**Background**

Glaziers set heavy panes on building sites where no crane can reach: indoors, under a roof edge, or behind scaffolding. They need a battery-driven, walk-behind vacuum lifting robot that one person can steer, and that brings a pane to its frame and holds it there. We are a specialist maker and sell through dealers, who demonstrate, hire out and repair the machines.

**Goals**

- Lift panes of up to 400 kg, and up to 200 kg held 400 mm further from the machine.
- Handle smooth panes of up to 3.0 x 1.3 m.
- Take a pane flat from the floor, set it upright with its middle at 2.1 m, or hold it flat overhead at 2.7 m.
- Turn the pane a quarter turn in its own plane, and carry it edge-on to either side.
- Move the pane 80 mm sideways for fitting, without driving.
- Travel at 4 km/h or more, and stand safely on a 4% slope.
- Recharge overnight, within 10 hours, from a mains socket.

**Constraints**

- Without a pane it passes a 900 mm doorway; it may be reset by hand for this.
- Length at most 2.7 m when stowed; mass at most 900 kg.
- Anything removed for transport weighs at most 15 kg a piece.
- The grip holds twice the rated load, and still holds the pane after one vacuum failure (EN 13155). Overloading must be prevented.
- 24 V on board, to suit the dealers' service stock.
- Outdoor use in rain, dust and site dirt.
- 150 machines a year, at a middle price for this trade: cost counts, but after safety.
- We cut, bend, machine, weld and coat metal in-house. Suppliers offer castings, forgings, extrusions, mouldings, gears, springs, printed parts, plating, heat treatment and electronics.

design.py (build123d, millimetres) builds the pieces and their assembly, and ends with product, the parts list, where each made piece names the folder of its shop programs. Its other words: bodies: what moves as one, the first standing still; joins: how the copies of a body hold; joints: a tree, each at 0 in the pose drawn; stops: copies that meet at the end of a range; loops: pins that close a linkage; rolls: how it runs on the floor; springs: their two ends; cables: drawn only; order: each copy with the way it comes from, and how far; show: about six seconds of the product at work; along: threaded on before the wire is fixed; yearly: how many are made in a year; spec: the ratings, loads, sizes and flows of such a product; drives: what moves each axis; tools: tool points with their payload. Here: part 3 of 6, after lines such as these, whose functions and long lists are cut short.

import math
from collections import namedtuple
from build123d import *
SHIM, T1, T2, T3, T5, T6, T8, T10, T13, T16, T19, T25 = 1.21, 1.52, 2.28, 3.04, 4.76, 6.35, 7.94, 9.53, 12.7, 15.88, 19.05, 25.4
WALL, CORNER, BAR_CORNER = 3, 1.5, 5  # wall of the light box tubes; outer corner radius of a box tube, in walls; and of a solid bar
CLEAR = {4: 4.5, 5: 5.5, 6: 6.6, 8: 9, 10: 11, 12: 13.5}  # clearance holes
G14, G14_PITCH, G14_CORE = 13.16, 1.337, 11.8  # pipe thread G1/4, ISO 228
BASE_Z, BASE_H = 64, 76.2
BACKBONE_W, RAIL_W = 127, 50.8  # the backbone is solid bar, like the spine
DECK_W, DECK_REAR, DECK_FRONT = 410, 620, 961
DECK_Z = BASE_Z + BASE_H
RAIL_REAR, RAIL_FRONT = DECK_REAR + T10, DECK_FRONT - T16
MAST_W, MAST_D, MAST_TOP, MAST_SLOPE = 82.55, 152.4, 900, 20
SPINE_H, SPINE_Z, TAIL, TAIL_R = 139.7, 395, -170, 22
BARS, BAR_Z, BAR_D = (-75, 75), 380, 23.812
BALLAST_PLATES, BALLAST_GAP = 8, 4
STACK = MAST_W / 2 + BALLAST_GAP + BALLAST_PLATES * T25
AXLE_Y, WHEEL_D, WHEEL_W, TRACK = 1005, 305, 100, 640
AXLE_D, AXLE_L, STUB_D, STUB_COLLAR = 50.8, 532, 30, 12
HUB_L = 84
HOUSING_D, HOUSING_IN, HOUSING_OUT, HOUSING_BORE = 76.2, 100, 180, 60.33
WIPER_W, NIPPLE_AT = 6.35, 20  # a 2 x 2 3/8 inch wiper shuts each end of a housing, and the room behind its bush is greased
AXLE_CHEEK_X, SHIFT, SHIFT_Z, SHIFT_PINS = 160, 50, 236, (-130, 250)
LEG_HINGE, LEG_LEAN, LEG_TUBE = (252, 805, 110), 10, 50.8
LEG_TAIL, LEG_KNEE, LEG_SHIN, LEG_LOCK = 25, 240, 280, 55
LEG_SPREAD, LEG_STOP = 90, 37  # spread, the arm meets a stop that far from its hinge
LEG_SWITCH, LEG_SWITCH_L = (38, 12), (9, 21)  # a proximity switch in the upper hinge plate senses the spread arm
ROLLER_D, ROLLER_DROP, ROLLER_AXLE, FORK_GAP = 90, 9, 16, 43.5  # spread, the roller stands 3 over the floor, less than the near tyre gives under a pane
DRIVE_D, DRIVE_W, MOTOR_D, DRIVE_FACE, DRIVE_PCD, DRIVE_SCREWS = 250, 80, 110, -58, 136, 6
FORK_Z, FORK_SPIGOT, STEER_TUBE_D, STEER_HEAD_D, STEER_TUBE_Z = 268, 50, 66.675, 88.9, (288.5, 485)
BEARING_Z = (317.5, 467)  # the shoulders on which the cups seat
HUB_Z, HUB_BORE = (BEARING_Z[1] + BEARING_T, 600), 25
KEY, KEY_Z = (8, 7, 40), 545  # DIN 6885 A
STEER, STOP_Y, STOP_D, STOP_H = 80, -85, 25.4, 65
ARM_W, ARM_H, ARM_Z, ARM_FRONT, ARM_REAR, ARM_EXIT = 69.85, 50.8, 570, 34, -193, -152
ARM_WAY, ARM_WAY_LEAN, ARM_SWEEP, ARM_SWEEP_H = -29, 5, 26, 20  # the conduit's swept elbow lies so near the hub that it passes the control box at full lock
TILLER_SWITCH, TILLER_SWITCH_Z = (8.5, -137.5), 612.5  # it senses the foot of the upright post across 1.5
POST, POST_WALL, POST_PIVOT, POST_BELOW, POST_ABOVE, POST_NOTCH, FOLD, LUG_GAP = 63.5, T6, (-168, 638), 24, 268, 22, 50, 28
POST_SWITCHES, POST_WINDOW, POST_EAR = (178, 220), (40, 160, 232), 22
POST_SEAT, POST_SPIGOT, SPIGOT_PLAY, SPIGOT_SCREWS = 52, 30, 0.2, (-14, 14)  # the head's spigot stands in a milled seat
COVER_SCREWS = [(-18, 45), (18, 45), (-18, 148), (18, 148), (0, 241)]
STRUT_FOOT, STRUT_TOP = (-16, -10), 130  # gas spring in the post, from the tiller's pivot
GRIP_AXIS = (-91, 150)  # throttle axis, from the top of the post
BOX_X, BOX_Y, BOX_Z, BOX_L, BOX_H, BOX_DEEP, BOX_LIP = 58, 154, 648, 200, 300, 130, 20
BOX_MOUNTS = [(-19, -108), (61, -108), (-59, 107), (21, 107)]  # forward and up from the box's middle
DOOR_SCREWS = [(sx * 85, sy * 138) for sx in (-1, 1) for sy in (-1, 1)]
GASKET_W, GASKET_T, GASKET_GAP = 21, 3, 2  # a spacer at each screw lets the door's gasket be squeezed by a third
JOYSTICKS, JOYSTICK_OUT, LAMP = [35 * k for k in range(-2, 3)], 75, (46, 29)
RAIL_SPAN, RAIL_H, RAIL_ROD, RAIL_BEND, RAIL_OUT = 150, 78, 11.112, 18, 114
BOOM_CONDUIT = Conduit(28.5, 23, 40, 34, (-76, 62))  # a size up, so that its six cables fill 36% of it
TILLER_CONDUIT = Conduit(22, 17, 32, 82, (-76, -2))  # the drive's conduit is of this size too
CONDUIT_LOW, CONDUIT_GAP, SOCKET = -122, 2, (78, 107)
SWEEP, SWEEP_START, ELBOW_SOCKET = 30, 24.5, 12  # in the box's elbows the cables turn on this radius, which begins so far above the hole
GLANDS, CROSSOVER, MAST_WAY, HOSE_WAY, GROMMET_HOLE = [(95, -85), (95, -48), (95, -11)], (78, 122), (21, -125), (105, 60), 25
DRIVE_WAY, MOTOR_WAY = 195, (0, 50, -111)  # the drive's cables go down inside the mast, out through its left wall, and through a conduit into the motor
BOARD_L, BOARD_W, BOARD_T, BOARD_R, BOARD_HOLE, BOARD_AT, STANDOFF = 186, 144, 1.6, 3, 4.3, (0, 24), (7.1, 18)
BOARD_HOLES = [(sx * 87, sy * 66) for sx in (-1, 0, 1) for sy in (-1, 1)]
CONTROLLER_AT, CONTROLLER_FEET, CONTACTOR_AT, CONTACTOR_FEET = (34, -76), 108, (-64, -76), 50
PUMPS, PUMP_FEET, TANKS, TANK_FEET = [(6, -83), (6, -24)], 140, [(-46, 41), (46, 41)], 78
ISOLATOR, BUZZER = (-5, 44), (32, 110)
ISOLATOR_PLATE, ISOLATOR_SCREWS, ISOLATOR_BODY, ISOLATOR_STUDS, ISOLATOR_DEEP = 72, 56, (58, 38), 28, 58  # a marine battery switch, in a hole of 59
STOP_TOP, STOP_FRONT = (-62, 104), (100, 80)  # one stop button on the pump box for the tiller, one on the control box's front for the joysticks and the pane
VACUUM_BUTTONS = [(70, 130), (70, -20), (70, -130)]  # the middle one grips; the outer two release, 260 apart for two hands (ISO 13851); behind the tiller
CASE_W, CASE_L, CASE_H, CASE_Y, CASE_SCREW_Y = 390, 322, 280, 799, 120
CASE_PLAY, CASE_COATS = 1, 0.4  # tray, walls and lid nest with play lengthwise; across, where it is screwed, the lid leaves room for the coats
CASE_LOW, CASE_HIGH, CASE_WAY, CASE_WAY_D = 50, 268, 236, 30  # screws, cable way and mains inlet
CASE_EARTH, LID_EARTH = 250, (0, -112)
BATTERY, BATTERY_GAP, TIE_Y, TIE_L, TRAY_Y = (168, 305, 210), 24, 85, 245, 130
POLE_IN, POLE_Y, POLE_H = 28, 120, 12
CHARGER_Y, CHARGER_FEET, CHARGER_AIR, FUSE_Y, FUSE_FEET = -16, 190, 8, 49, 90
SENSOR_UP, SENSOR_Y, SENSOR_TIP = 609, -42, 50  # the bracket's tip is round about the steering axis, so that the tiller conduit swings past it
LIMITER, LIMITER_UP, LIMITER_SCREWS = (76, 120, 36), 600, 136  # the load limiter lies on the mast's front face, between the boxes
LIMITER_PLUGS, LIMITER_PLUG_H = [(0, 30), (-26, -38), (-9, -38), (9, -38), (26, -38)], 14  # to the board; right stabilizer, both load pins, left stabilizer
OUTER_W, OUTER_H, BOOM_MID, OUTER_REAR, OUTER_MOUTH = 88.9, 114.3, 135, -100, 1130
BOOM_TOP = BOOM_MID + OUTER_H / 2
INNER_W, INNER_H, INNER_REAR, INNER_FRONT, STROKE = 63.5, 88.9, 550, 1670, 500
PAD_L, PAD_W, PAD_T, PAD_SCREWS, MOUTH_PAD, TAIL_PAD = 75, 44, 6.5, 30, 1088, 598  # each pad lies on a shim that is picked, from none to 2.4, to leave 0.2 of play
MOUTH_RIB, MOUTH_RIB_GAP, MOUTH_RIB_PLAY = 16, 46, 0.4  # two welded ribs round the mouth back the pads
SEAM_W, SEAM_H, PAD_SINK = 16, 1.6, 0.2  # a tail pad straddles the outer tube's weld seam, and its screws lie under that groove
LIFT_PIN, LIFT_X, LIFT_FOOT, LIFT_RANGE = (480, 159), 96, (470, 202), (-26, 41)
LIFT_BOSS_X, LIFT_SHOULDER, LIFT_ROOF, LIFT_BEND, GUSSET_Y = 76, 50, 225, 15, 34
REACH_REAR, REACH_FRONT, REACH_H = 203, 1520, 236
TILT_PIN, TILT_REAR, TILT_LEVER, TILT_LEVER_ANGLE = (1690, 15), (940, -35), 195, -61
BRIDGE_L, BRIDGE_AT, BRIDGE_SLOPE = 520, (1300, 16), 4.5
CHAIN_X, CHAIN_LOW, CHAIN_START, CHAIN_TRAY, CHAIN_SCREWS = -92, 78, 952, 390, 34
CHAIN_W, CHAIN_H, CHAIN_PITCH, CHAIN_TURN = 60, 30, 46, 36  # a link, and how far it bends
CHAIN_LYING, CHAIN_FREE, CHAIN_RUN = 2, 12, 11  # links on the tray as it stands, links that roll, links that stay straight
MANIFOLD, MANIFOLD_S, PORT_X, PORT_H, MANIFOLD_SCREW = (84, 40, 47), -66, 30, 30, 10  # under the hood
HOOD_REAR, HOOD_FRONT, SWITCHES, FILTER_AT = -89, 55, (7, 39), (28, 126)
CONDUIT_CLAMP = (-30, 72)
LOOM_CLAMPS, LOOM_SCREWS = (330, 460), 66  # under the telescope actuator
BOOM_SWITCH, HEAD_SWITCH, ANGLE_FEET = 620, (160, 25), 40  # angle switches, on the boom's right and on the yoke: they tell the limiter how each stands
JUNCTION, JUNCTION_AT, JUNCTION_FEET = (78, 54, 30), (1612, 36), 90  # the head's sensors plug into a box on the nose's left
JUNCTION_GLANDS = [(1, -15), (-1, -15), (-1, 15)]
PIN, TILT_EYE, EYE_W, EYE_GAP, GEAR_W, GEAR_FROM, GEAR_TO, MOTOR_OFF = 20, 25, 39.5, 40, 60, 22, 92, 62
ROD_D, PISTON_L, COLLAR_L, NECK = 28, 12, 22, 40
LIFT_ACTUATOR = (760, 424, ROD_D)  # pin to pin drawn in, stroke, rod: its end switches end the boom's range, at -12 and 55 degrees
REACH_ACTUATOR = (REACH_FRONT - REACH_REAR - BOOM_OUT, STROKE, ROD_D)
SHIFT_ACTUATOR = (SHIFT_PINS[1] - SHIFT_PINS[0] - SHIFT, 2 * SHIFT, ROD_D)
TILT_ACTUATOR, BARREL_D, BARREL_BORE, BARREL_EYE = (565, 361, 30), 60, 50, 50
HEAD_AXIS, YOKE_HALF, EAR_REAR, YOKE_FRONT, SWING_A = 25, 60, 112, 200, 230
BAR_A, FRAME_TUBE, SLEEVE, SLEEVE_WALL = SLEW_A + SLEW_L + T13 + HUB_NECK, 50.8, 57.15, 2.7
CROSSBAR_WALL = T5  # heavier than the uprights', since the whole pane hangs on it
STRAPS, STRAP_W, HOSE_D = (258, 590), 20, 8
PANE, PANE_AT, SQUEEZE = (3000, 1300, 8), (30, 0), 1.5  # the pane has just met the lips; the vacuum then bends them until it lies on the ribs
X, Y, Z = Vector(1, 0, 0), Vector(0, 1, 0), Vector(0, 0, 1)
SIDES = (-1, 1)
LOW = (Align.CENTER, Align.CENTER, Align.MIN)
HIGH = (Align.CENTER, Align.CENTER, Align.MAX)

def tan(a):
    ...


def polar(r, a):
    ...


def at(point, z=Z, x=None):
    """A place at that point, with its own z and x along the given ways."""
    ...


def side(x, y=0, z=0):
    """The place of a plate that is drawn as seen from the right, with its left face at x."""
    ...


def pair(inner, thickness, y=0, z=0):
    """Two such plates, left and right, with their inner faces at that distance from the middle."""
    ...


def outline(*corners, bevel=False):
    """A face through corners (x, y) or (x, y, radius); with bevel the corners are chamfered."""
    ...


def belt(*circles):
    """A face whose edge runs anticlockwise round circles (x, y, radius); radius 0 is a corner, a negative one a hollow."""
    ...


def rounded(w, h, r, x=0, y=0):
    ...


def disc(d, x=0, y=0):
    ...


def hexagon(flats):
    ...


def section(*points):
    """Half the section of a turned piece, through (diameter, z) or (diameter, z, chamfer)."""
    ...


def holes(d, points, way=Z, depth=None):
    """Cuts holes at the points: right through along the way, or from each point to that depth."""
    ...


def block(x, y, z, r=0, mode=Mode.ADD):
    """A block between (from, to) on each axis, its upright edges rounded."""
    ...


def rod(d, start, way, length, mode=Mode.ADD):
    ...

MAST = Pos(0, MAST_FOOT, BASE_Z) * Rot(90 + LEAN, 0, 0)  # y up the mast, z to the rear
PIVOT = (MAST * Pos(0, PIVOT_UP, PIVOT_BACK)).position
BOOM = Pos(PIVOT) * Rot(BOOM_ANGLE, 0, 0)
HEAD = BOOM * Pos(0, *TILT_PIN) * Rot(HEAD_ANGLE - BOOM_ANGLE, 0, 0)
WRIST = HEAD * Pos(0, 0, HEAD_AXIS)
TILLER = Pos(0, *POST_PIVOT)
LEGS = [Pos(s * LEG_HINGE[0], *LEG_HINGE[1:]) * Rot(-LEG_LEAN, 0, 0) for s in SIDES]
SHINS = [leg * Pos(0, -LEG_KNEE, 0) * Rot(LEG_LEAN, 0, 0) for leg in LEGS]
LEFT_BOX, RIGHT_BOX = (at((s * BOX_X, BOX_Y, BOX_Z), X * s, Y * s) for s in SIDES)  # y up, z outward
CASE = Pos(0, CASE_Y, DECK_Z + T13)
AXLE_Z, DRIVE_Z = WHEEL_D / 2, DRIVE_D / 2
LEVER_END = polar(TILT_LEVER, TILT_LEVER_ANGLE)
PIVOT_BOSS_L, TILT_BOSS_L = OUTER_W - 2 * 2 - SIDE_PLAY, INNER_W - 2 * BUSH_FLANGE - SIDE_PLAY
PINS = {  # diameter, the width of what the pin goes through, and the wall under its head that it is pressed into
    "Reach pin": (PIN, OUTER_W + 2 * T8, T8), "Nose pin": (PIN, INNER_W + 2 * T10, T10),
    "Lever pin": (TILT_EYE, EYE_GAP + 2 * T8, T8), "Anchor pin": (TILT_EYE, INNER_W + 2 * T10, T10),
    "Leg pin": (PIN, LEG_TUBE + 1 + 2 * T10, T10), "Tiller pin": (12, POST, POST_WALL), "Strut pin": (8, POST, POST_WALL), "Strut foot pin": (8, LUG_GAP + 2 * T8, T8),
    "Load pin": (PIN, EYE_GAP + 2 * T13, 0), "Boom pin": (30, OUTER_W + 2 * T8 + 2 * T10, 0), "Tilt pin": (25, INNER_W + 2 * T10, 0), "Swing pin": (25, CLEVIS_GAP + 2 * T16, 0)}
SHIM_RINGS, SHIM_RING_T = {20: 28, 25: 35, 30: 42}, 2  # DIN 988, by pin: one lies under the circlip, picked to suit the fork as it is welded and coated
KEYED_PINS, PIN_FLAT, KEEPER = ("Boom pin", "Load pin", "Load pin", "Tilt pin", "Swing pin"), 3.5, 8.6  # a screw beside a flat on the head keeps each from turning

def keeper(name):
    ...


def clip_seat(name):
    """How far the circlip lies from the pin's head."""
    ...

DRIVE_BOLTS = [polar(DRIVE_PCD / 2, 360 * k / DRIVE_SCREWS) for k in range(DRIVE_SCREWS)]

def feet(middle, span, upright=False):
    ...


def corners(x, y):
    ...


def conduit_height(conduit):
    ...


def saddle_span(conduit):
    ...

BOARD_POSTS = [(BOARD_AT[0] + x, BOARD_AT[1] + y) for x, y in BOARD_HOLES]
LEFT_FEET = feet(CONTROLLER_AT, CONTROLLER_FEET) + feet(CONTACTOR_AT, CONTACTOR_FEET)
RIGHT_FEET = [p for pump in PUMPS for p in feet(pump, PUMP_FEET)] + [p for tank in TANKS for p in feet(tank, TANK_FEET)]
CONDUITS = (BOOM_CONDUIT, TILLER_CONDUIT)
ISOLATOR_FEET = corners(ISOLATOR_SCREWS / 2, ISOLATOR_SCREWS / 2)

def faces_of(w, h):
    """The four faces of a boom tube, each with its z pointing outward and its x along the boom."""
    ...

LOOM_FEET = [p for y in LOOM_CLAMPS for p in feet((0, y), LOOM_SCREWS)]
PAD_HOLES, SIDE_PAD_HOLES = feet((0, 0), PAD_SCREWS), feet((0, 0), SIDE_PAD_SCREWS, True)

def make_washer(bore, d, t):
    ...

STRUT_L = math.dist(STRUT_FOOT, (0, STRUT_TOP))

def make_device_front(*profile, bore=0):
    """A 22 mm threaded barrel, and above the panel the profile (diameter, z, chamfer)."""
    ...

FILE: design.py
def make_isolator():
    """Its sealed plate lies on the panel; under it stand the body and four M10 studs, with a barrier between the poles."""
    d, deep = ISOLATOR_BODY
    with BuildPart() as isolator:
        extrude(rounded(ISOLATOR_PLATE, ISOLATOR_PLATE, 8), amount=6)
        revolve(section((0, -deep), (d, -deep, 2), (d, 14, 3), (0, 14)), Axis.Z)
        extrude(Plane.XZ * rounded(50, 22, 6, 0, 17), amount=6, both=True)
        for x, y in corners(ISOLATOR_STUDS / 2, ISOLATOR_STUDS / 2):
            rod(10, (x, y, -deep), -Z, ISOLATOR_DEEP - deep)
        block((-1, 1), (-d / 2 + 3, d / 2 - 3), (-deep - 8, -deep))
        holes(CLEAR[4], ISOLATOR_FEET)
    return isolator.part


def make_vacuum_button():
    return make_device_front((29.5, 0), (29.5, 12, 1), (24, 12), (24, 10), (0, 10))


def make_buzzer():
    return make_device_front((29, 0), (29, 14, 3), (0, 14))


def make_charge_meter():
    return make_device_front((36, 0), (36, 20, 3), (26, 20), (26, 18), (0, 18))


def make_key_switch():
    """With its key, from whose ring the spare one hangs along -y."""
    with BuildPart() as switch:
        revolve(section((0, -14), (22, -14, 0.5), (22, 0), (30, 0), (30, 9, 2), (19, 9), (19, 13), (0, 13)), Axis.Z)
        extrude(Plane.YZ * rounded(24, 22, 8, 0, 23), amount=2.5, both=True)
        extrude(Plane.YZ * disc(16, -14, 28).cut(disc(13, -14, 28)), amount=0.8, both=True)
        extrude(Plane.YZ * rounded(16, 18, 6, -27, 28), amount=2.5, both=True)
        extrude(Plane.YZ * outline((-34, 25), (-56, 25), (-59, 28), (-56, 31), (-34, 31)), amount=1, both=True)
    return switch.part


def make_pendant_socket():
    with BuildPart() as socket:
        revolve(section((0, -14), (22, -14, 0.5), (22, 0), (24, 0), (24, 16, 1), (19, 16), (19, 6), (0, 6)), Axis.Z)
        extrude(rounded(33, 33, 3), amount=3)
        extrude([disc(5, x, y) for x, y in corners(12.5, 12.5)], amount=4.5)  # the flange's screws
        extrude(Pos(0, 0, 1) * belt((-12.5, -12.5, 2), (-30, -62, 2)), amount=1.5)  # the strap of a dust cap
    return socket.part


def make_gland():
    return make_device_front((28, 0), (28, 6, 1), (25, 6), (25, 20, 4), (16, 20), bore=16)


def make_mains_inlet():
    with BuildPart() as inlet:
        revolve(section((0, -12), (CASE_WAY_D, -12, 0.5), (CASE_WAY_D, 0), (40, 0), (40, 3, 1), (33, 3), (33, 12, 1), (27, 12), (27, -4), (0, -4)), Axis.Z)
        for k in range(3):
            rod(3, (*polar(7, 90 + 120 * k), -4), Z, 13)
    return inlet.part


def make_gland_nut(d=22):
    with BuildPart() as nut:
        extrude(hexagon(d + 5), amount=-6)
        holes(d, [(0, 0)])
    return nut.part


def make_conduit_elbow(conduit, thread, start, height, radius):
    """Takes a conduit that comes along -y, at that height over the panel. From start on, its passage sweeps down on the radius, and on through the barrel."""
    mouth, axis, wall = at((0, start, height), Y), Axis((0, start, height - radius), X), 1.8
    with BuildPart() as elbow:
        revolve(mouth * disc(conduit.d + 2 * wall), axis, 90)
        rod(conduit.d + 2 * wall, mouth.position, Y, ELBOW_SOCKET)
        split(bisect_by=Plane.XY.offset(0.1))
        revolve(section((0, -10), (thread, -10, 0.5), (thread, 0), (thread + 8, 0), (thread + 8, 3, 1), (0, 3)), Axis.Z)
        revolve(mouth * disc(conduit.bore), axis, 90, mode=Mode.SUBTRACT)
        holes(thread - 4.5, [(0, 0, -10)], Z, 10)
        holes(conduit.d, [mouth.position], Y, ELBOW_SOCKET)
    return elbow.part


def make_box_elbow(conduit):
    """Its barrel is so wide that the bend runs on inside it, and the conduit can lie on the box."""
    return make_conduit_elbow(conduit, conduit.thread, SWEEP_START, conduit_height(conduit), SWEEP)


def make_screwed_elbow():
    return make_conduit_elbow(TILLER_CONDUIT, 22, ARM_SWEEP, ARM_SWEEP_H, ARM_SWEEP)


def make_conduit_fitting():
    d, bore = TILLER_CONDUIT[:2]
    return make_device_front((28, 0), (28, 10, 1), (d, 10), (d, 2), (bore, 2), bore=bore)


def make_cable_bush(hole, wall):
    """A snap bush, slit so that its barb can give."""
    with BuildPart() as bush:
        revolve(section((hole - 3, -wall - 3), (hole - 1, -wall - 3), (hole + 0.8, -wall - 0.1), (hole - 0.1, -wall - 0.1), (hole - 0.1, 0), (hole + 3, 0), (hole + 3, 1.5), (hole - 3, 1.5, 0.5)), Axis.Z)
        for turn in (0, 90):
            extrude(Rot(0, 0, turn) * rounded(hole + 1, 2, 0), amount=-wall - 3, mode=Mode.SUBTRACT)
    return bush.part


def make_loom_clamp():
    with BuildPart() as clamp:
        extrude(Plane.XZ * outline((-28, 0), (28, 0), (28, 11.5, 3), (-28, 11.5, 3)), amount=6, both=True)
        block((-LOOM_SCREWS / 2 - 4.5, LOOM_SCREWS / 2 + 4.5), (-6, 6), (0, 2), 3)
        block((-25.5, 25.5), (-6, 6), (0, 9), mode=Mode.SUBTRACT)
        holes(CLEAR[4], feet((0, 0), LOOM_SCREWS))
    return clamp.part


def make_saddle(conduit):
    r, height, span = conduit.d / 2, conduit_height(conduit), saddle_span(conduit)
    with BuildPart() as saddle:
        extrude(Plane.XZ * belt((-r - 1, 0, 0), (r + 1, 0, 0), (0, height, r + 1)), amount=6, both=True)
        block((-span / 2 - 4.8, span / 2 + 4.8), (-6, 6), (0, 1), 3)
        extrude(Plane.XZ * belt((-r, -1, 0), (r, -1, 0), (0, height, r)), amount=6, both=True, mode=Mode.SUBTRACT)
        holes(CLEAR[4], feet((0, 0), span))
    return saddle.part


GROMMETS = {25: (19, 31, 2), 30: (24, 37, 2.2)}  # by hole: bore, flange, its thickness


def make_grommet(hole):
    """A flange on one side, and on the other a cone that is pushed through the panel."""
    bore, flange, thick = GROMMETS[hole]
    with BuildPart() as grommet:
        revolve(section((bore, -6, 0.4), (hole - 2, -6), (hole + 3, -3), (hole + 3, -2), (hole, -2), (hole, 0), (flange, 0), (flange, thick, 0.8), (bore, thick, 0.4)), Axis.Z)
    return grommet.part


def make_proximity_switch(reach, tail):
    """Its lock nut seats on z = 0, and its sensing face lies that far under it."""
    with BuildPart() as sensor:
        revolve(section((0, -reach), (8, -reach, 0.5), (8, tail, 0.5), (0, tail)), Axis.Z)
        extrude(hexagon(13), amount=4)
    return sensor.part


def make_tiller_switch():
    """Its sensing face is z = 0, and its lock nut stands on the tiller arm."""
    with BuildPart() as switch:
        revolve(section((0, -30), (8, -30, 0.5), (8, 0, 0.5), (0, 0)), Axis.Z)
        extrude(Pos(0, 0, ARM_Z + ARM_H / 2 - TILLER_SWITCH_Z) * hexagon(13), amount=4)
    return switch.part


# ---------------------------------------------------------------- bought: electrics and vacuum parts
def base_with_feet(span, width):
    extrude(rounded(span + 12, width, 3), amount=2)
    holes(CLEAR[4], feet((0, 0), span))


def make_battery():
    w, length, h = BATTERY
    with BuildPart() as battery:
        extrude(rounded(w, length, 6), amount=h)
        for s in SIDES:
            rod(18, (w / 2 - POLE_IN, s * POLE_Y, h), Z, POLE_H)
    return battery.part


def make_charger():
    """It stands on two feet, with air between it and the batteries' clamp."""
    with BuildPart() as charger:
        base_with_feet(CHARGER_FEET, 80)
        block((-85, 85), (-45, 45), (0, CHARGER_AIR + 34), 4)
        block((-78, 78), (-45, 45), (0, CHARGER_AIR), mode=Mode.SUBTRACT)
        extrude([Pos(0, 0, CHARGER_AIR + 34) * rounded(160, 3, 0, 0, y) for y in range(-36, 37, 9)], amount=8)
    return charger.part


def make_fuse_holder():
    with BuildPart() as holder:
        base_with_feet(FUSE_FEET, 26)
        block((-38, 38), (-14, 14), (0, 30), 5)
    return holder.part


def make_traction_controller():
    with BuildPart() as controller:
        base_with_feet(CONTROLLER_FEET, 44)
        block((-48, 48), (-22, 22), (0, 72), 4)
        block((-36, 36), (-10, 10), (72, 82), 1)
    return controller.part


def make_contactor():
    with BuildPart() as contactor:
        base_with_feet(CONTACTOR_FEET, 36)
        block((-19, 19), (-19, 19), (0, 62), 6)
        for s in SIDES:
            rod(8, (s * 10, 0, 62), Z, 14)
    return contactor.part


def make_standoff():
    return make_washer(4, *STANDOFF)


def make_load_limiter():
    w, length, h = LIMITER
    with BuildPart() as limiter:
        extrude(rounded(40, LIMITER_SCREWS + 16, 6), amount=6)
        block((-w / 2, w / 2), (-length / 2, length / 2), (0, h), 6)
        for x, y in LIMITER_PLUGS:
            rod(14, (x, y, h), Z, LIMITER_PLUG_H)
        holes(CLEAR[6], feet((0, 0), LIMITER_SCREWS, True))
    return limiter.part


def make_angle_switch():
    with BuildPart() as switch:
        base_with_feet(ANGLE_FEET, 20)
        block((-14, 14), (-10, 10), (0, 14), 2)
    return switch.part


def make_junction_box():
    """Its lid has a seam and four screws; one gland points up, and two down."""
    length, w, h = JUNCTION
    with BuildPart() as junction:
        base_with_feet(JUNCTION_FEET, 16)
        block((-length / 2, length / 2), (-w / 2, w / 2), (0, h), 5)
        extrude(Pos(0, 0, h - 8) * rounded(length + 2, w + 2, 0).cut(rounded(length - 1.2, w - 1.2, 4.4)), amount=0.8, mode=Mode.SUBTRACT)
        holes(5, [(x, y, h) for x, y in corners(length / 2 - 6, w / 2 - 6)], -Z, 1.5)
        for s, y in JUNCTION_GLANDS:
            rod(11, (s * length / 2, y, h / 2 - 2), X * s, 10)
    return junction.part


def make_pump():
    """A diaphragm pump on rubber feet, with its inlet on top of the head."""
    with BuildPart() as pump:
        base_with_feet(PUMP_FEET, 20)
        block((-30, 55), (-16, 16), (2, 22), 4)
        rod(52, (-60, 0, 42), X, 75)
        block((15, 60), (-28, 28), (18, 72), 8)
        rod(12, (38, 0, 72), Z, 12)
    return pump.part


TANK_H, TANK_PORT_H = 76, 3


def make_tank():
    with BuildPart() as tank:
        base_with_feet(TANK_FEET, 20)
        revolve(section((0, 0), (66, 0, 4), (66, TANK_H, 8), (0, TANK_H)), Axis.Z)
        rod(14, (0, 14, TANK_H), Z, TANK_PORT_H)
        holes(G14, [(0, -12, TANK_H)], -Z, 9)
    return tank.part


def make_check_valve():
    with BuildPart() as valve:
        Cylinder(G14 / 2, 7, align=HIGH)
        extrude(hexagon(16), amount=12)
        rod(13, (0, 0, 12), Z, 4)
    return valve.part


def make_gauge():
    """Back entry, G1/4; the thread's shoulder is z = 0."""
    with BuildPart() as gauge:
        revolve(section((0, -12), (G14, -12, 1), (G14, 0), (15, 0), (15, 8), (49, 8, 2), (49, 28), (52, 28), (52, 34, 1.5), (43, 34), (43, 31), (45, 31), (45, 30), (0, 30)), Axis.Z)
    return gauge.part


def make_gauge_dial():
    with BuildPart() as dial:
        rod(45, (0, 0, 30), Z, 1)
        extrude([Rot(0, 0, 27 * k - 45) * Pos(18, 0, 30.7) * rounded(5, 0.8, 0) for k in range(11)], amount=1, mode=Mode.SUBTRACT)
        extrude(Pos(0, 0, 31) * Rot(0, 0, 150) * belt((0, 0, 2.5), (17, 0, 0.5)), amount=1)
    return dial.part


def make_release_valve():
    """Screws into the manifold along z; its coils, its ports to tank and cups and a small port on the cups' side lie ahead of it."""
    with BuildPart() as valve:
        Cylinder(G14 / 2, 9, align=HIGH)
        block((-13, 13), (-14, 12), (0, 34), 2)
        block((-3, 13), (-26, -2), (34, 62), 3)
        rod(8, (-8, -8, 34), Z, 6)
        for s in SIDES:
            rod(11, (s * 6.5, 5, 34), Z, 10)
    return valve.part


def make_vacuum_switch():
    with BuildPart() as switch:
        block((-15, 15), (-15, 15), (0, 26), 3)
        Cylinder(5, 6, align=HIGH)
        rod(8, (0, -15, 13), -Y, 6)
    return switch.part


def make_switch_nut():
    with BuildPart() as nut:
        extrude(hexagon(13), amount=-2.6)
        holes(10, [(0, 0)])
    return nut.part


def make_filter_head():
    with BuildPart() as head:
        Cylinder(2.5, 6, align=HIGH)
        block((-15, 15), (-15, 15), (0, 36), 5)
        rod(14, (0, -21, 22), Y, 42)
    return head.part


def make_filter_bowl():
    with BuildPart() as bowl:
        revolve(section((0, 36), (36, 36), (36, 46), (33, 46), (32, 78, 4), (0, 78)), Axis.Z)
    return bowl.part


def make_hose_elbow():
    with BuildPart() as elbow:
        Cylinder(G14 / 2, 7, align=HIGH)
        extrude(hexagon(16), amount=5.5)
        rod(15, (0, 0, 5.5), Z, 18)
        rod(14, (0, 0, 15.5), X, 23)
        holes(5.6, [(0, 0, -7)], Z, 24)
        holes(8, [(2, 0, 15.5)], X, 22)
    return elbow.part


def make_hose_tee():
    with BuildPart() as tee:
        Cylinder(2, 5, align=HIGH)
        extrude(hexagon(12), amount=6)
        rod(14, (-22, 0, 12), X, 44)
        rod(13, (0, 0, 12), -Y, 22)
        holes(8, [(0, 0, 12)], X)
        holes(8, [(0, 0, 12)], -Y, 22)
    return tee.part


def make_hose_strap():
    """Round the crossbar, which lies along z, and a hose above and below it."""
    r = CORNER * CROSSBAR_WALL
    corner, hose = FRAME_TUBE / 2 - r, (FRAME_TUBE + HOSE_D) / 2
    circles = [(corner, -corner, r), (corner, corner, r), (0, hose, HOSE_D / 2), (-corner, corner, r), (-corner, -corner, r), (0, -hose, HOSE_D / 2)]
    with BuildPart() as strap:
        extrude(belt(*[(x, y, r + 1) for x, y, r in circles]).cut(belt(*circles)), amount=STRAP_W / 2, both=True)
    return strap.part


def make_chain_links(count=1, screwed=0):
    """Links along y, from the eye of the first to the pin of the last; screwed says which bar of the last link has holes and stands alone."""
    length, half, wall, lap = count * CHAIN_PITCH, CHAIN_H / 2, 6, CHAIN_H / 2 + 0.5
    inside, middles = CHAIN_W / 2 - wall, [(k + 0.5) * CHAIN_PITCH for k in range(count)]
    with BuildPart() as links:
        extrude(Plane.YZ * belt((0, 0, half), (length, 0, half)), amount=CHAIN_W / 2, both=True)
        block((-inside, inside), (-lap, length + lap), (-half, half), mode=Mode.SUBTRACT)
        block((-inside - 3.1, inside + 3.1), (-lap, lap), (-half, half), mode=Mode.SUBTRACT)
        for s in SIDES:
            block(sorted((s * (inside + 2.9), s * CHAIN_W)), (length - lap, length + lap), (-half, half), mode=Mode.SUBTRACT)
            rod(9, (s * inside, length, 0), X * s, wall)
            for y in middles:
                if y < middles[-1] or screwed != -s:
                    block((-inside, inside), (y - 7.5, y + 7.5), sorted((s * half, s * (half - 3))))
            for y in middles[:-1]:  # the seam and the pin of each joint
                for d, bore in ((CHAIN_H + 1, CHAIN_H - 1), (11, 9)):
                    extrude(at((s * CHAIN_W / 2, y + CHAIN_PITCH / 2, 0), X * -s) * disc(d).cut(disc(bore)), amount=1, mode=Mode.SUBTRACT)
        holes(9.2, [(0, 0, 0)], X)
        if screwed:
            holes(CLEAR[5], feet((0, middles[-1]), CHAIN_SCREWS))
    return links.part


def make_pane():
    with BuildPart() as pane:
        Box(*PANE, align=LOW)
    return pane.part


# ---------------------------------------------------------------- where each copy sits, and the body that carries it
PLACES, BODIES = {}, {"chassis": []}
HANDS = ("left", "right")
FLIP = Rot(0, 180, 0)


def place(body, name, *places):
    for spot in places:
        PLACES.setdefault(name, []).append(spot)
        BODIES.setdefault(body, []).append(f"{name}-{len(PLACES[name])}")


def on(frame, points, z=0.0, way=Z):
    """Places at flat points of a frame, at height z."""
    return [frame * at((x, y, z), way) for x, y in points]


def outward(frame, x, y=0, z=0):
    """Two places, left and right, that point away from the middle."""
    return [frame * at((s * x, y, z), X * s, Y * s) for s in SIDES]


def place_pin(body, name, middle):
    """A pin, its shim ring and its circlip, about the middle of what it goes through."""
    d, grip, _ = PINS[name]
    place(body, name, middle * Pos(0, 0, grip / 2))
    place(body, name + " circlip", middle * Pos(0, 0, grip / 2 - clip_seat(name)) * FLIP)
    if d in SHIM_RINGS:
        place(body, name + " shim", middle * Pos(0, 0, -grip / 2) * FLIP)
    if name in KEYED_PINS:
        place(body, "Keeper screw", middle * Pos(0, keeper(name), grip / 2))


def aim(frame, rear, front, x=0):
    """The place of an actuator between two pins (y, z), and the distance between them."""
    return frame * Pos(x, *rear) * Rot(math.degrees(math.atan2(front[1] - rear[1], front[0] - rear[0])), 0, 0), math.dist(rear, front)


def place_actuator(case, ram, name, size, rear, length):
    place(case, f"{name} housing", rear)
    place(case, f"{name} tube", rear)
    place(case, f"{name} collar", rear * Pos(0, size[0] - NECK - COLLAR_L, 0))
    place(ram, f"{name} rod", rear * Pos(0, length, 0))


def place_device(body, name, spot, panel=T2, behind="block"):
    place(body, name, spot)
    place(body, f"{name} {behind}", spot * Pos(0, 0, -panel))


def place_angle_switch(body, spot):
    place(body, "Angle switch", spot)
    place(body, "Angle switch screw", *on(spot, feet((0, 0), ANGLE_FEET), 2))


def place_saddle(body, name, conduit, spot):
    place(body, name, spot)
    place(body, "Saddle screw", *on(spot, feet((0, 0), saddle_span(conduit)), 1))


def place_clinch_nuts(name, screw, grip):
    """One behind each of these screws."""
    place("chassis", name, *[spot * Pos(0, 0, -grip) * FLIP for spot in PLACES[screw]])


def place_frame_screw(name, spot, grip):
    """A shoulder screw locates a sleeve on its tube: the nut tightens on the shoulder, and crushes neither."""
    place("frame", f"{name} screw", spot)
    place("frame", "Frame head washer", spot * Pos(0, 0, grip))
    place("frame", "Frame washer", spot * FLIP)
    place("frame", "Frame nut", spot * FLIP * Pos(0, 0, 1.6))


def point(frame, x=0, y=0, z=0):
    return [round(v, 3) for v in (frame * Pos(x, y, z)).position]


def way(frame, direction):
    return [round(v, 6) for v in (frame * Pos(direction)).position - frame.position]


WORLD = Location()
BASE_MID = BASE_Z + BASE_H / 2

place("chassis", "Mast", MAST * Pos(0, 0, MAST_D / 2))
place("chassis", "Mast cap", MAST * Pos(0, MAST_TOP - MAST_D / 2 * tan(MAST_SLOPE), MAST_D / 2) * Rot(MAST_SLOPE - 90, 0, 0))
place("chassis", "Pivot boss", side(-PIVOT_BOSS_L / 2, PIVOT.Y, PIVOT.Z))
place("chassis", "Box mount", *[at((s * MAST_W / 2, BOX_Y + y, BOX_Z + z), X * s) for s in SIDES for y, z in BOX_MOUNTS])
place("chassis", "Bulkhead", MAST * Pos(0, 0, -T25))
place("chassis", "Backbone", Pos(0, 0, BASE_MID))
place("chassis", "Rear web", *[at((s * (DECK_W + BACKBONE_W) / 4, DECK_REAR, BASE_MID), Y) for s in SIDES])
place("chassis", "Front web", at((0, RAIL_FRONT, BASE_MID), Y))
place("chassis", "Side rail", *[Pos(s * (DECK_W - RAIL_W) / 2, 0, BASE_MID) for s in SIDES])
place("chassis", "Deck", Pos(0, CASE_Y, DECK_Z))
place("chassis", "Axle cheek", *pair(AXLE_CHEEK_X, T13, AXLE_Y, AXLE_Z))
place("chassis", "Axle housing", *[at((s * HOUSING_IN, AXLE_Y, AXLE_Z), X * s, Y) for s in SIDES])
place("chassis", "Chassis lug", at((SHIFT_PINS[0], AXLE_Y + T19 / 2, SHIFT_Z), -Y))
place("chassis", "Lift seat", Pos(0, LIFT_FOOT[0], DECK_Z))
place("chassis", "Lift lug", *[Pos(s * LIFT_X, 0, 0) * lug for s in SIDES for lug in pair(EYE_GAP / 2, T13, *LIFT_FOOT)])
place("chassis", "Leg plate", *[leg * (FLIP if s < 0 else WORLD) * Pos(0, 0, z) for s, leg in zip(SIDES, LEGS) for z in (LEG_TUBE / 2 + 0.5, -LEG_TUBE / 2 - 0.5 - T10)[::s]])
place("chassis", "Leg stop", *[leg * at((s * LEG_STOP, LEG_TUBE / 2, 0), Y) for s, leg in zip(SIDES, LEGS)])
place("chassis", "Spine", Pos(0, 0, SPINE_Z))
place("chassis", "Steering tube", Pos(0, 0, STEER_TUBE_Z[0]))
place("chassis", "Steering stop", Pos(0, STOP_Y, SPINE_Z + SPINE_H / 2))
place("chassis", "Ballast bar", *[side(0, y, BAR_Z) for y in BARS])
place("chassis", "Ballast spacer", *[spot for y in BARS for spot in outward(WORLD, MAST_W / 2, y, BAR_Z)])
place("chassis", "Ballast plate", *[spot for k in range(BALLAST_PLATES) for spot in pair(MAST_W / 2 + BALLAST_GAP + k * T25, T25)])
place("chassis", "Ballast washer", *[spot for y in BARS for spot in outward(WORLD, STACK, y, BAR_Z)])
place("chassis", "Ballast bolt", *[spot for y in BARS for spot in outward(WORLD, STACK + T10, y, BAR_Z)])
place("chassis", "Pivot bush", *outward(Pos(PIVOT), PIVOT_BOSS_L / 2))
place("chassis", "Mast bush", at((-MAST_W / 2, BOX_Y + MAST_WAY[0], BOX_Z + MAST_WAY[1]), -X))
place("chassis", "Conduit fitting", MAST * at((-MAST_W / 2, DRIVE_WAY, MAST_D / 2), -X))
LIMITER_BASE = MAST * at((0, LIMITER_UP, 0), -Z, -X)
place("chassis", "Load limiter", LIMITER_BASE)
place("chassis", "Limiter screw", *on(LIMITER_BASE, feet((0, 0), LIMITER_SCREWS, True), 6))

place("chassis", "Axle bush", *outward(WORLD, HOUSING_OUT - WIPER_W, AXLE_Y, AXLE_Z))
place("chassis", "Axle wiper", *[spot for housing in PLACES["Axle housing"] for spot in (housing * FLIP, housing * Pos(0, 0, HOUSING_OUT - HOUSING_IN))])
place("chassis", "Grease nipple", *[housing * side(HOUSING_D / 2, 0, NIPPLE_AT) for housing in PLACES["Axle housing"]])
place("axle", "Axle", side(0, AXLE_Y, AXLE_Z))
place("axle", "Stub axle", *outward(WORLD, AXLE_L / 2, AXLE_Y, AXLE_Z))
place("axle", "Axle lug", at((SHIFT_PINS[1], AXLE_Y + T19 / 2, SHIFT_Z), -Y))
place("axle", "Wheel washer", *outward(WORLD, (TRACK + HUB_L) / 2 + 0.4, AXLE_Y, AXLE_Z))
place("axle", "Wheel nut", *outward(WORLD, (TRACK + HUB_L) / 2 + 3.4, AXLE_Y, AXLE_Z))
SHIFTER = at((SHIFT_PINS[0], AXLE_Y + T19 / 2 + EYE_GAP / 2, SHIFT_Z), Z, -Y)
place_actuator("shift case", "shift rod", "Shift actuator", SHIFT_ACTUATOR, SHIFTER, SHIFT_PINS[1] - SHIFT_PINS[0])
for body, x in zip(("chassis", "axle"), SHIFT_PINS):
    place(body, "Shift screw", at((x, AXLE_Y + T19 / 2, SHIFT_Z), Y))

FORKS = [shin * at((0, -LEG_SHIN, -ROLLER_DROP), -Y) for shin in SHINS]
for hand, wheel, leg, shin, fork in zip(HANDS, outward(WORLD, TRACK / 2, AXLE_Y, AXLE_Z), LEGS, SHINS, FORKS):
    place(f"{hand} wheel", "Front tyre", wheel)
    place(f"{hand} wheel", "Front rim", wheel)
    place(f"{hand} leg", "Leg", leg)
    place(f"{hand} leg", "Shin", shin)
    place(f"{hand} leg", "Roller fork", fork)
    place(f"{hand} leg", "Roller cheek", fork * Pos(0, 0, T6 + FORK_GAP))
    place(f"{hand} leg", "Roller nut", fork * FLIP)
    place(f"{hand} leg", "Roller screw", fork * Pos(0, 0, T6))
    place(f"{hand} roller", "Roller", fork * Pos(0, 0, T6 + 0.5))
    place(f"{hand} lock", "Lock pin", leg * Pos(0, -LEG_LOCK, LEG_TUBE / 2 + 0.5 + T10))
    place_pin("chassis", "Leg pin", leg)
place("chassis", "Stabilizer switch", *[leg * Pos(s * LEG_SWITCH[0], LEG_SWITCH[1], LEG_TUBE / 2 + 0.5 + T10) for s, leg in zip(SIDES, LEGS)])

DRIVE = side(0, 0, DRIVE_Z)
for name, spot in (("Kingpin", Pos(0, 0, BEARING_Z[0]) * FLIP), ("Steering", Pos(0, 0, BEARING_Z[1]))):
    place("chassis", f"{name} bearing cup", spot)
    place("steering", f"{name} bearing cone", spot)
place("chassis", "Kingpin seal", Pos(0, 0, STEER_TUBE_Z[0]))
place("chassis", "V-ring", Pos(0, 0, HUB_Z[0] + 3))
place("steering", "Fork top", Pos(0, 0, FORK_Z))
place("steering", "Fork side", DRIVE * Pos(0, 0, DRIVE_FACE - T16))
place("steering", "Steering shaft", Pos(0, 0, FORK_Z + T16))
for name in ("Drive motor", "Drive brake", "Brake cover"):
    place("steering", name, DRIVE)
place("drive wheel", "Drive tyre", DRIVE)
place("steering", "Drive screw", *on(DRIVE, DRIVE_BOLTS, DRIVE_FACE - T16, -Z))
place("steering", "Steering key", at((HUB_BORE / 2 - 4, 0, KEY_Z), X, Z))
place("steering", "Tiller hub", Pos(0, 0, HUB_Z[0]))
place("steering", "Stop plate", Pos(0, 0, HUB_Z[0] + 3))
place("steering", "Tiller arm", Pos(0, 0, ARM_Z))
place("steering", "Arm cap", at((0, ARM_FRONT, ARM_Z), Y), at((0, ARM_REAR, ARM_Z), -Y))
place("steering", "Conduit fitting", DRIVE * at(MOTOR_WAY, Y))
place("steering", "Screwed elbow", Pos(-ARM_W / 2, ARM_WAY, ARM_Z) * Rot(ARM_WAY_LEAN, 0, 0) * at((0, 0, 0), -X, -Y))
place("steering", "Tiller switch", Pos(*TILLER_SWITCH, TILLER_SWITCH_Z))
place("steering", "Cable bush", Pos(0, ARM_EXIT, ARM_Z + ARM_H / 2))
place("steering", "Tiller lug", *pair(LUG_GAP / 2, T8, *POST_PIVOT))
place("steering", "Steering washer", Pos(0, 0, HUB_Z[1]))
place("steering", "Steering nut", Pos(0, 0, HUB_Z[1] + 3))
place("steering", "Tiller spacer", *outward(TILLER, LUG_GAP / 2 + T8 + 0.15))
place_pin("tiller", "Tiller pin", TILLER * at((0, 0, 0), -X))
STRUT_ENDS = [(POST_PIVOT[0] + STRUT_FOOT[0], POST_PIVOT[1] + STRUT_FOOT[1]), point(TILLER, z=STRUT_TOP)[1:]]
STRUT = aim(WORLD, *STRUT_ENDS)[0]
place("strut rod", "Gas spring rod", STRUT)
place("strut tube", "Gas spring tube", STRUT * Pos(0, STRUT_L, 0))
place("steering", "Strut foot spacer", *outward(STRUT, 4.15))
place_pin("steering", "Strut foot pin", STRUT * at((0, 0, 0), -X))
place("tiller", "Strut spacer", *outward(TILLER, 4.15, 0, STRUT_TOP))
place_pin("tiller", "Strut pin", TILLER * at((0, 0, STRUT_TOP), -X))
POST_REAR = TILLER * Rot(90, 0, 0)
POST_TOP = TILLER * Pos(0, 0, POST_ABOVE)
GRIP = POST_TOP * Pos(0, *GRIP_AXIS)
place("tiller", "Tiller post", POST_REAR)
place("tiller", "Post cover", POST_REAR * Pos(0, 0, POST / 2))
place("tiller", "Post cover screw", *on(POST_REAR, COVER_SCREWS, POST / 2 + T1))
place_device("tiller", "Key switch", TILLER * side(POST / 2, 0, POST_SWITCHES[0]), POST_WALL)
place_device("tiller", "Charge meter", TILLER * side(POST / 2, 0, POST_SWITCHES[1]), POST_WALL)
place("tiller", "Tiller head", POST_TOP)
place("tiller", "Belly pad", GRIP * Rot(18, 0, 0))
place("tiller", "Horn bar", GRIP * Rot(-22, 0, 0))
place("tiller", "Throttle", GRIP * Rot(58, 0, 0), GRIP * Rot(58, 0, 0) * Rot(0, 0, 180))
place("tiller", "Tiller head screw", *[spot for y in SPIGOT_SCREWS for spot in outward(POST_TOP, POST / 2, y, -POST_SPIGOT / 2)])
SENSOR_FOOT = MAST * Pos(0, SENSOR_UP, MAST_D)
place("chassis", "Sensor bracket", SENSOR_FOOT)
place("chassis", "Sensor bracket screw", *on(SENSOR_FOOT, [(s * 18, 28) for s in SIDES], T3))
place("chassis", "Steering sensor", Pos(0, SENSOR_Y, SENSOR_FOOT.position.Z + T3))

SEAT = (T2 - 2) / 2  # a grommet for 2 mm squeezes so far on each side
place("chassis", "Battery tray", CASE)
place("chassis", "Tray screw", *on(CASE, [(0, s * TRAY_Y) for s in SIDES], T2))
place("chassis", "Battery", *[CASE * Rot(0, 0, turn) * Pos((BATTERY[0] + BATTERY_GAP) / 2, 0, T2) for turn in (180, 0)])
CLAMP = CASE * Pos(0, 0, T2 + BATTERY[2] + T5)
place("chassis", "Battery clamp", CLAMP * Pos(0, 0, -T5))
place("chassis", "Tie washer", *on(CLAMP, [(0, s * TIE_Y) for s in SIDES]))
place("chassis", "Tie rod", *on(CASE, [(0, s * TIE_Y) for s in SIDES], TIE_L - T13))
place("chassis", "Tie nut", *on(CLAMP, [(0, s * TIE_Y) for s in SIDES], 2))
place("chassis", "Charger", CLAMP * Pos(0, CHARGER_Y, 0))
place("chassis", "Main fuse", CLAMP * Pos(0, FUSE_Y, 0))
place("chassis", "Charger screw", *on(CLAMP, feet((0, CHARGER_Y), CHARGER_FEET) + feet((0, FUSE_Y), FUSE_FEET), 2))
place("chassis", "Battery wall", *outward(CASE, -CASE_W / 2)[::-1])
place("chassis", "Battery wall screw", *[spot for s in SIDES for spot in outward(CASE, CASE_W / 2, s * CASE_SCREW_Y, CASE_LOW)])
place_clinch_nuts("Tray nut", "Battery wall screw", 2 * T2)
LID = CASE * at((0, 0, CASE_H + 2 * T2), -Z)
for stud in [wall * Pos(0, CASE_EARTH, 0) * Rot(0, 0, 180 if wall.position.X > 0 else 0) for wall in PLACES["Battery wall"]] + [LID * Pos(*LID_EARTH, 0)]:
    place("chassis", "Earth stud", stud)
    place("chassis", "Earth terminal", stud * Pos(0, 0, T2))
    place("chassis", "Earth nut", stud * Pos(0, 0, T2 + 1))
place("chassis", "Battery grommet", CASE * at((0, SEAT - CASE_L / 2, CASE_WAY), -Y))
place_device("chassis", "Mains inlet", CASE * at((0, CASE_L / 2, CASE_WAY), Y), behind="nut")
place("chassis", "Battery lid", LID)
place("chassis", "Lid screw", *[spot for s in SIDES for spot in outward(CASE, (CASE_W + CASE_COATS) / 2 + T2, s * CASE_SCREW_Y, CASE_HIGH)])
place_clinch_nuts("Lid nut", "Lid screw", 2 * T2 + CASE_COATS / 2)

place("chassis", "Control box", LEFT_BOX)
place("chassis", "Pump box", RIGHT_BOX)
for name, box, s in (("Control box rear", LEFT_BOX, 1), ("Control box front", LEFT_BOX, -1), ("Pump box rear", RIGHT_BOX, -1), ("Pump box front", RIGHT_BOX, 1)):
    place("chassis", name, box * at((s * (BOX_L - T2) / 2 + T2 / 2, 0, 0), -X, Z))
place("chassis", "Box screw", *[at((s * (BOX_X + T2), BOX_Y + y, BOX_Z + z), X * s) for s in SIDES for y, z in BOX_MOUNTS])
place("chassis", "Box grommet", *on(LEFT_BOX, [(-x, y) for x, y in (CROSSOVER, MAST_WAY)], T2 - SEAT), *on(RIGHT_BOX, [CROSSOVER], T2 - SEAT), RIGHT_BOX * at((BOX_L / 2 - T2 + SEAT, HOSE_WAY[1], HOSE_WAY[0]), -X))
place("chassis", "Guard rail", LEFT_BOX * at((0, BOX_H / 2, RAIL_OUT), Y))
place("chassis", "Guard rail screw", *[LEFT_BOX * at((s * RAIL_SPAN / 2, BOX_H / 2 - T2, RAIL_OUT), -Y) for s in SIDES])
for x in JOYSTICKS:
    place_device("chassis", "Joystick", LEFT_BOX * at((x, BOX_H / 2, JOYSTICK_OUT), Y))
place_device("chassis", "Overload lamp", LEFT_BOX * at((LAMP[0], BOX_H / 2, LAMP[1]), Y))
place_device("chassis", "Stop button", LEFT_BOX * at((-BOX_L / 2, STOP_FRONT[1], STOP_FRONT[0]), -X))
place_device("chassis", "Stop button", RIGHT_BOX * at((STOP_TOP[0], BOX_H / 2, STOP_TOP[1]), Y))
place_device("chassis", "Pendant socket", LEFT_BOX * at((BOX_L / 2, SOCKET[1], SOCKET[0]), X, -Z), behind="nut")
for name, conduit in zip(("Boom", "Conduit"), CONDUITS):
    place_device("chassis", f"{name} elbow", LEFT_BOX * at((BOX_L / 2, CONDUIT_LOW, conduit.out), X, -Z), behind="nut")
    for y in conduit.saddles:
        place_saddle("chassis", f"{name} saddle", conduit, LEFT_BOX * at((BOX_L / 2, y, conduit.out), X, -Z))
place_clinch_nuts("Saddle nut", "Saddle screw", 1 + T2)
for z, y in GLANDS:
    place_device("chassis", "Cable gland", LEFT_BOX * at((-BOX_L / 2, y, z), -X), behind="nut")
place_device("chassis", "Cable gland", RIGHT_BOX * at((BOX_L / 2, GLANDS[0][1], GLANDS[0][0]), X), behind="nut")
BOARD = LEFT_BOX * Pos(*BOARD_AT, STANDOFF[1])
place("chassis", "Board standoff", *on(LEFT_BOX, BOARD_POSTS))
place("chassis", "Relay board", BOARD)
place("chassis", "Board screw", *on(BOARD, BOARD_HOLES, BOARD_T))
place("chassis", "Traction controller", *on(LEFT_BOX, [CONTROLLER_AT], T2))
place("chassis", "Main contactor", *on(LEFT_BOX, [CONTACTOR_AT], T2))
place("chassis", "Vacuum pump", *on(RIGHT_BOX, PUMPS, T2))
place("chassis", "Vacuum tank", *on(RIGHT_BOX, TANKS, T2))
place("chassis", "Check valve", *[spot * Pos(0, -12, TANK_H) for spot in PLACES["Vacuum tank"]])
place("chassis", "Foot screw", *on(LEFT_BOX, LEFT_FEET, T2 + 2), *on(RIGHT_BOX, RIGHT_FEET, T2 + 2))
place_clinch_nuts("Foot nut", "Foot screw", 2 + T2)
place("chassis", "Isolator", RIGHT_BOX * at((ISOLATOR[0], BOX_H / 2, ISOLATOR[1]), Y))
place("chassis", "Isolator screw", *on(PLACES["Isolator"][0], ISOLATOR_FEET, 6))
place_clinch_nuts("Isolator nut", "Isolator screw", 6 + T2)
place_device("chassis", "Vacuum alarm", RIGHT_BOX * at((-BOX_L / 2, BUZZER[1], BUZZER[0]), -X))
for z, y in VACUUM_BUTTONS:
    place_device("chassis", "Vacuum button", RIGHT_BOX * at((-BOX_L / 2, y, z), -X))
for box in (LEFT_BOX, RIGHT_BOX):
    door = box * Pos(0, 0, BOX_DEEP + GASKET_GAP + T2) * FLIP
    place("chassis", "Box door", door)
    place("chassis", "Door gasket", door * Pos(0, 0, T2))
    place("chassis", "Door spacer", *on(box, DOOR_SCREWS, BOX_DEEP))
    place("chassis", "Door screw", *on(box, DOOR_SCREWS, BOX_DEEP + GASKET_GAP + T2))
place_clinch_nuts("Door nut", "Door screw", 2 * T2 + GASKET_GAP)

BOOM_AXIS = BOOM * Pos(0, 0, BOOM_MID)
CHEEK_X = OUTER_W / 2 + T8
place("boom", "Outer boom", BOOM_AXIS)
place("boom", "Boom cap", BOOM_AXIS * at((0, OUTER_REAR, 0), -Y))
place("boom", "Mouth rib", *[BOOM_AXIS * at((0, MOUTH_PAD + s * MOUTH_RIB_GAP / 2, 0), Y * s) for s in SIDES])
place("boom", "Boom cheek", *[BOOM * spot for spot in pair(OUTER_W / 2, T8)])
place("boom", "Pivot ring", *outward(BOOM, CHEEK_X))
place("boom", "Lift boss", *outward(BOOM, CHEEK_X, *LIFT_PIN))
place("boom", "Lift bracket", *outward(BOOM, 0.2 - LIFT_BOSS_X - LIFT_SHOULDER, *LIFT_PIN)[::-1])
place("boom", "Lift gusset", *[BOOM * at((s * CHEEK_X, LIFT_PIN[0] + y + s * T8 / 2, LIFT_PIN[1]), Y * -s, X * s) for s in SIDES for y in (-GUSSET_Y - T8 / 2, GUSSET_Y + T8 / 2)])
place("boom", "Chain tray", BOOM * Pos(-OUTER_W / 2, CHAIN_START, CHAIN_LOW - CHAIN_H / 2 - T5))
place_pin("boom", "Boom pin", BOOM * at((0, 0, 0), -X))
place("boom", "Lift screw", *outward(BOOM, LIFT_BOSS_X, *LIFT_PIN))
for hand, s in zip(HANDS, SIDES):
    LIFT, LIFT_LENGTH = aim(WORLD, LIFT_FOOT, point(BOOM, 0, *LIFT_PIN)[1:], s * LIFT_X)
    place_actuator(f"{hand} lift case", f"{hand} lift rod", "Lift actuator", LIFT_ACTUATOR, LIFT * FLIP, LIFT_LENGTH)
    place_pin("chassis", "Load pin", at((s * LIFT_X, *LIFT_FOOT), X * s, Y * -s))
MOUTH = [BOOM_AXIS * Pos(0, MOUTH_PAD, 0) * face for face in faces_of(OUTER_W, OUTER_H)]
TAIL_FACES = [BOOM_AXIS * Pos(0, TAIL_PAD, 0) * face for face in faces_of(INNER_W, INNER_H)]
PADS = [("Pad shim", "Mouth pad", "Tail pad", PAD_HOLES)] * 2 + [("Side shim", "Side mouth pad", "Side tail pad", SIDE_PAD_HOLES)] * 2
for face, (shim, pad, _, screws) in zip(MOUTH, PADS):
    place("boom", shim, face * Pos(0, 0, -T5 - SHIM))
    place("boom", pad, face * Pos(0, 0, -T5 - SHIM - PAD_T))
    place("boom", "Pad insert", *on(face, screws, -T5 - SHIM))
    place("boom", "Mouth pad screw", *on(face, screws))
place("inner boom", "Inner boom", BOOM_AXIS)
place("inner boom", "Nose cap", BOOM_AXIS * at((0, INNER_FRONT, 0), Y))
place("inner boom", "Nose plate", *[BOOM * spot for spot in pair(INNER_W / 2, T10)])
place("inner boom", "Nose bridge", BOOM * Pos(0, *BRIDGE_AT) * Rot(BRIDGE_SLOPE, 0, 0))
for face, (shim, _, pad, _) in zip(TAIL_FACES, PADS):
    place("inner boom", shim, face)
    place("inner boom", pad, face * Pos(0, 0, SHIM))
    place("inner boom", "Tail pad screw", *on(face, PAD_HOLES, SHIM + PAD_T - SEAM_H - PAD_SINK))
place_actuator("reach case", "reach rod", "Reach actuator", REACH_ACTUATOR, BOOM * Pos(0, REACH_REAR, REACH_H), REACH_FRONT - REACH_REAR)
place("boom", "Reach spacer", *outward(BOOM, EYE_W / 2 + 0.15, REACH_REAR, REACH_H))
place_pin("boom", "Reach pin", BOOM * at((0, REACH_REAR, REACH_H), -X))
for name, (y, z) in (("Nose", (REACH_FRONT, REACH_H)), ("Anchor", TILT_REAR)):
    place("inner boom", f"{name} spacer", *outward(BOOM, EYE_W / 2 + 0.15, y, z))
    place_pin("inner boom", f"{name} pin", BOOM * at((0, y, z), -X))
place_angle_switch("boom", BOOM_AXIS * side(OUTER_W / 2, BOOM_SWITCH))
JUNCTION_BASE = BOOM * at((-INNER_W / 2 - T10, *JUNCTION_AT), -X, Z)
place("inner boom", "Junction box", JUNCTION_BASE)
place("inner boom", "Junction box screw", *on(JUNCTION_BASE, feet((0, 0), JUNCTION_FEET), 2))


def chain_turns(out=0):
    """How far each link of the cable chain is turned against the one before; the bend rolls half as far as the telescope runs."""
    start, curled = CHAIN_LYING - out / CHAIN_PITCH / 2, 180 / CHAIN_TURN
    headings = [CHAIN_TURN * sum(min(max(k + (j + 0.5) / 20 - start, 0), curled) for j in range(20)) / 20 for k in range(-1, CHAIN_FREE + 2)]
    return [b - a for a, b in zip(headings, headings[1:])]


CHAIN = [BOOM * Pos(CHAIN_X, CHAIN_START, CHAIN_LOW) * Rot(180, 0, 0)]
for turn in chain_turns()[1:]:
    CHAIN.append(CHAIN[-1] * Pos(0, CHAIN_PITCH, 0) * Rot(-turn, 0, 0))
CHAIN_BODIES = ["boom", *[f"chain link {k + 1}" for k in range(CHAIN_FREE)], "inner boom"]
CHAIN_FEET = [CHAIN[0] * at((0, CHAIN_PITCH / 2, CHAIN_H / 2), -Z), CHAIN[-1] * Pos(0, (CHAIN_RUN - 0.5) * CHAIN_PITCH, -CHAIN_H / 2)]
# The links that never leave the straight are one piece, the run
for body, name, spot in zip(CHAIN_BODIES, ["Chain end", *["Chain link"] * CHAIN_FREE, "Chain run"], CHAIN):
    place(body, name, spot)
for body, foot in zip(("boom", "inner boom"), CHAIN_FEET):
    place(body, "Chain screw", *on(foot, feet((0, 0), CHAIN_SCREWS), 3))
place("inner boom", "Chain bracket", CHAIN_FEET[1] * Pos(-CHAIN_X - INNER_W / 2 - T10, 0, -T5))

BLOCK_BASE = BOOM * Pos(0, MANIFOLD_S, BOOM_TOP)
place("boom", "Manifold", BLOCK_BASE)
place("boom", "Release valve", *[BLOCK_BASE * at((s * PORT_X, MANIFOLD[1] / 2, PORT_H), Y, -X) for s in SIDES])
place("boom", "Vacuum hood", BLOCK_BASE * at((0, 0, MANIFOLD[2] + T2), -Z))
place("boom", "Manifold screw", *on(BLOCK_BASE, feet((0, 0), 2 * MANIFOLD_SCREW), MANIFOLD[2] + T2))
for name in ("Gauge", "Gauge dial"):
    place("boom", name, *[BLOCK_BASE * at((s * PORT_X, -MANIFOLD[1] / 2, PORT_H), -Y) for s in SIDES])
place_saddle("boom", "Boom saddle", BOOM_CONDUIT, BOOM * at((*CONDUIT_CLAMP, BOOM_TOP), Z, Y))
place("boom", "Loom clamp", *on(BOOM, [(0, y) for y in LOOM_CLAMPS], BOOM_TOP))
place("boom", "Loom clamp screw", *on(BOOM, LOOM_FEET, BOOM_TOP + 2))
for y in SWITCHES:
    place_device("boom", "Vacuum switch", BOOM * side(OUTER_W / 2 + T2, y, BOOM_TOP + MANIFOLD[2] + T2 - 20), behind="nut")
for name in ("Filter head", "Filter bowl"):
    place("boom", name, *on(BOOM, feet((0, FILTER_AT[1]), 2 * FILTER_AT[0]), BOOM_TOP))

TILT, TILT_LENGTH = aim(WORLD, point(BOOM, 0, *TILT_REAR)[1:], point(HEAD, 0, *LEVER_END)[1:])
place_actuator("tilt case", "tilt rod", "Tilt actuator", TILT_ACTUATOR, TILT * FLIP, TILT_LENGTH)
place_pin("inner boom", "Tilt pin", BOOM * at((0, *TILT_PIN), -X))
place("yoke", "Yoke plate", *[HEAD * spot for spot in pair(EYE_GAP / 2, T8)])
place("yoke", "Tilt boss", HEAD * side(-TILT_BOSS_L / 2))
place("yoke", "Yoke web", WRIST * at((0, YOKE_FRONT, 0), Y))
place("yoke", "Yoke ear", WRIST * Pos(0, SWING_A, YOKE_HALF), WRIST * Pos(0, SWING_A, -YOKE_HALF - T16))
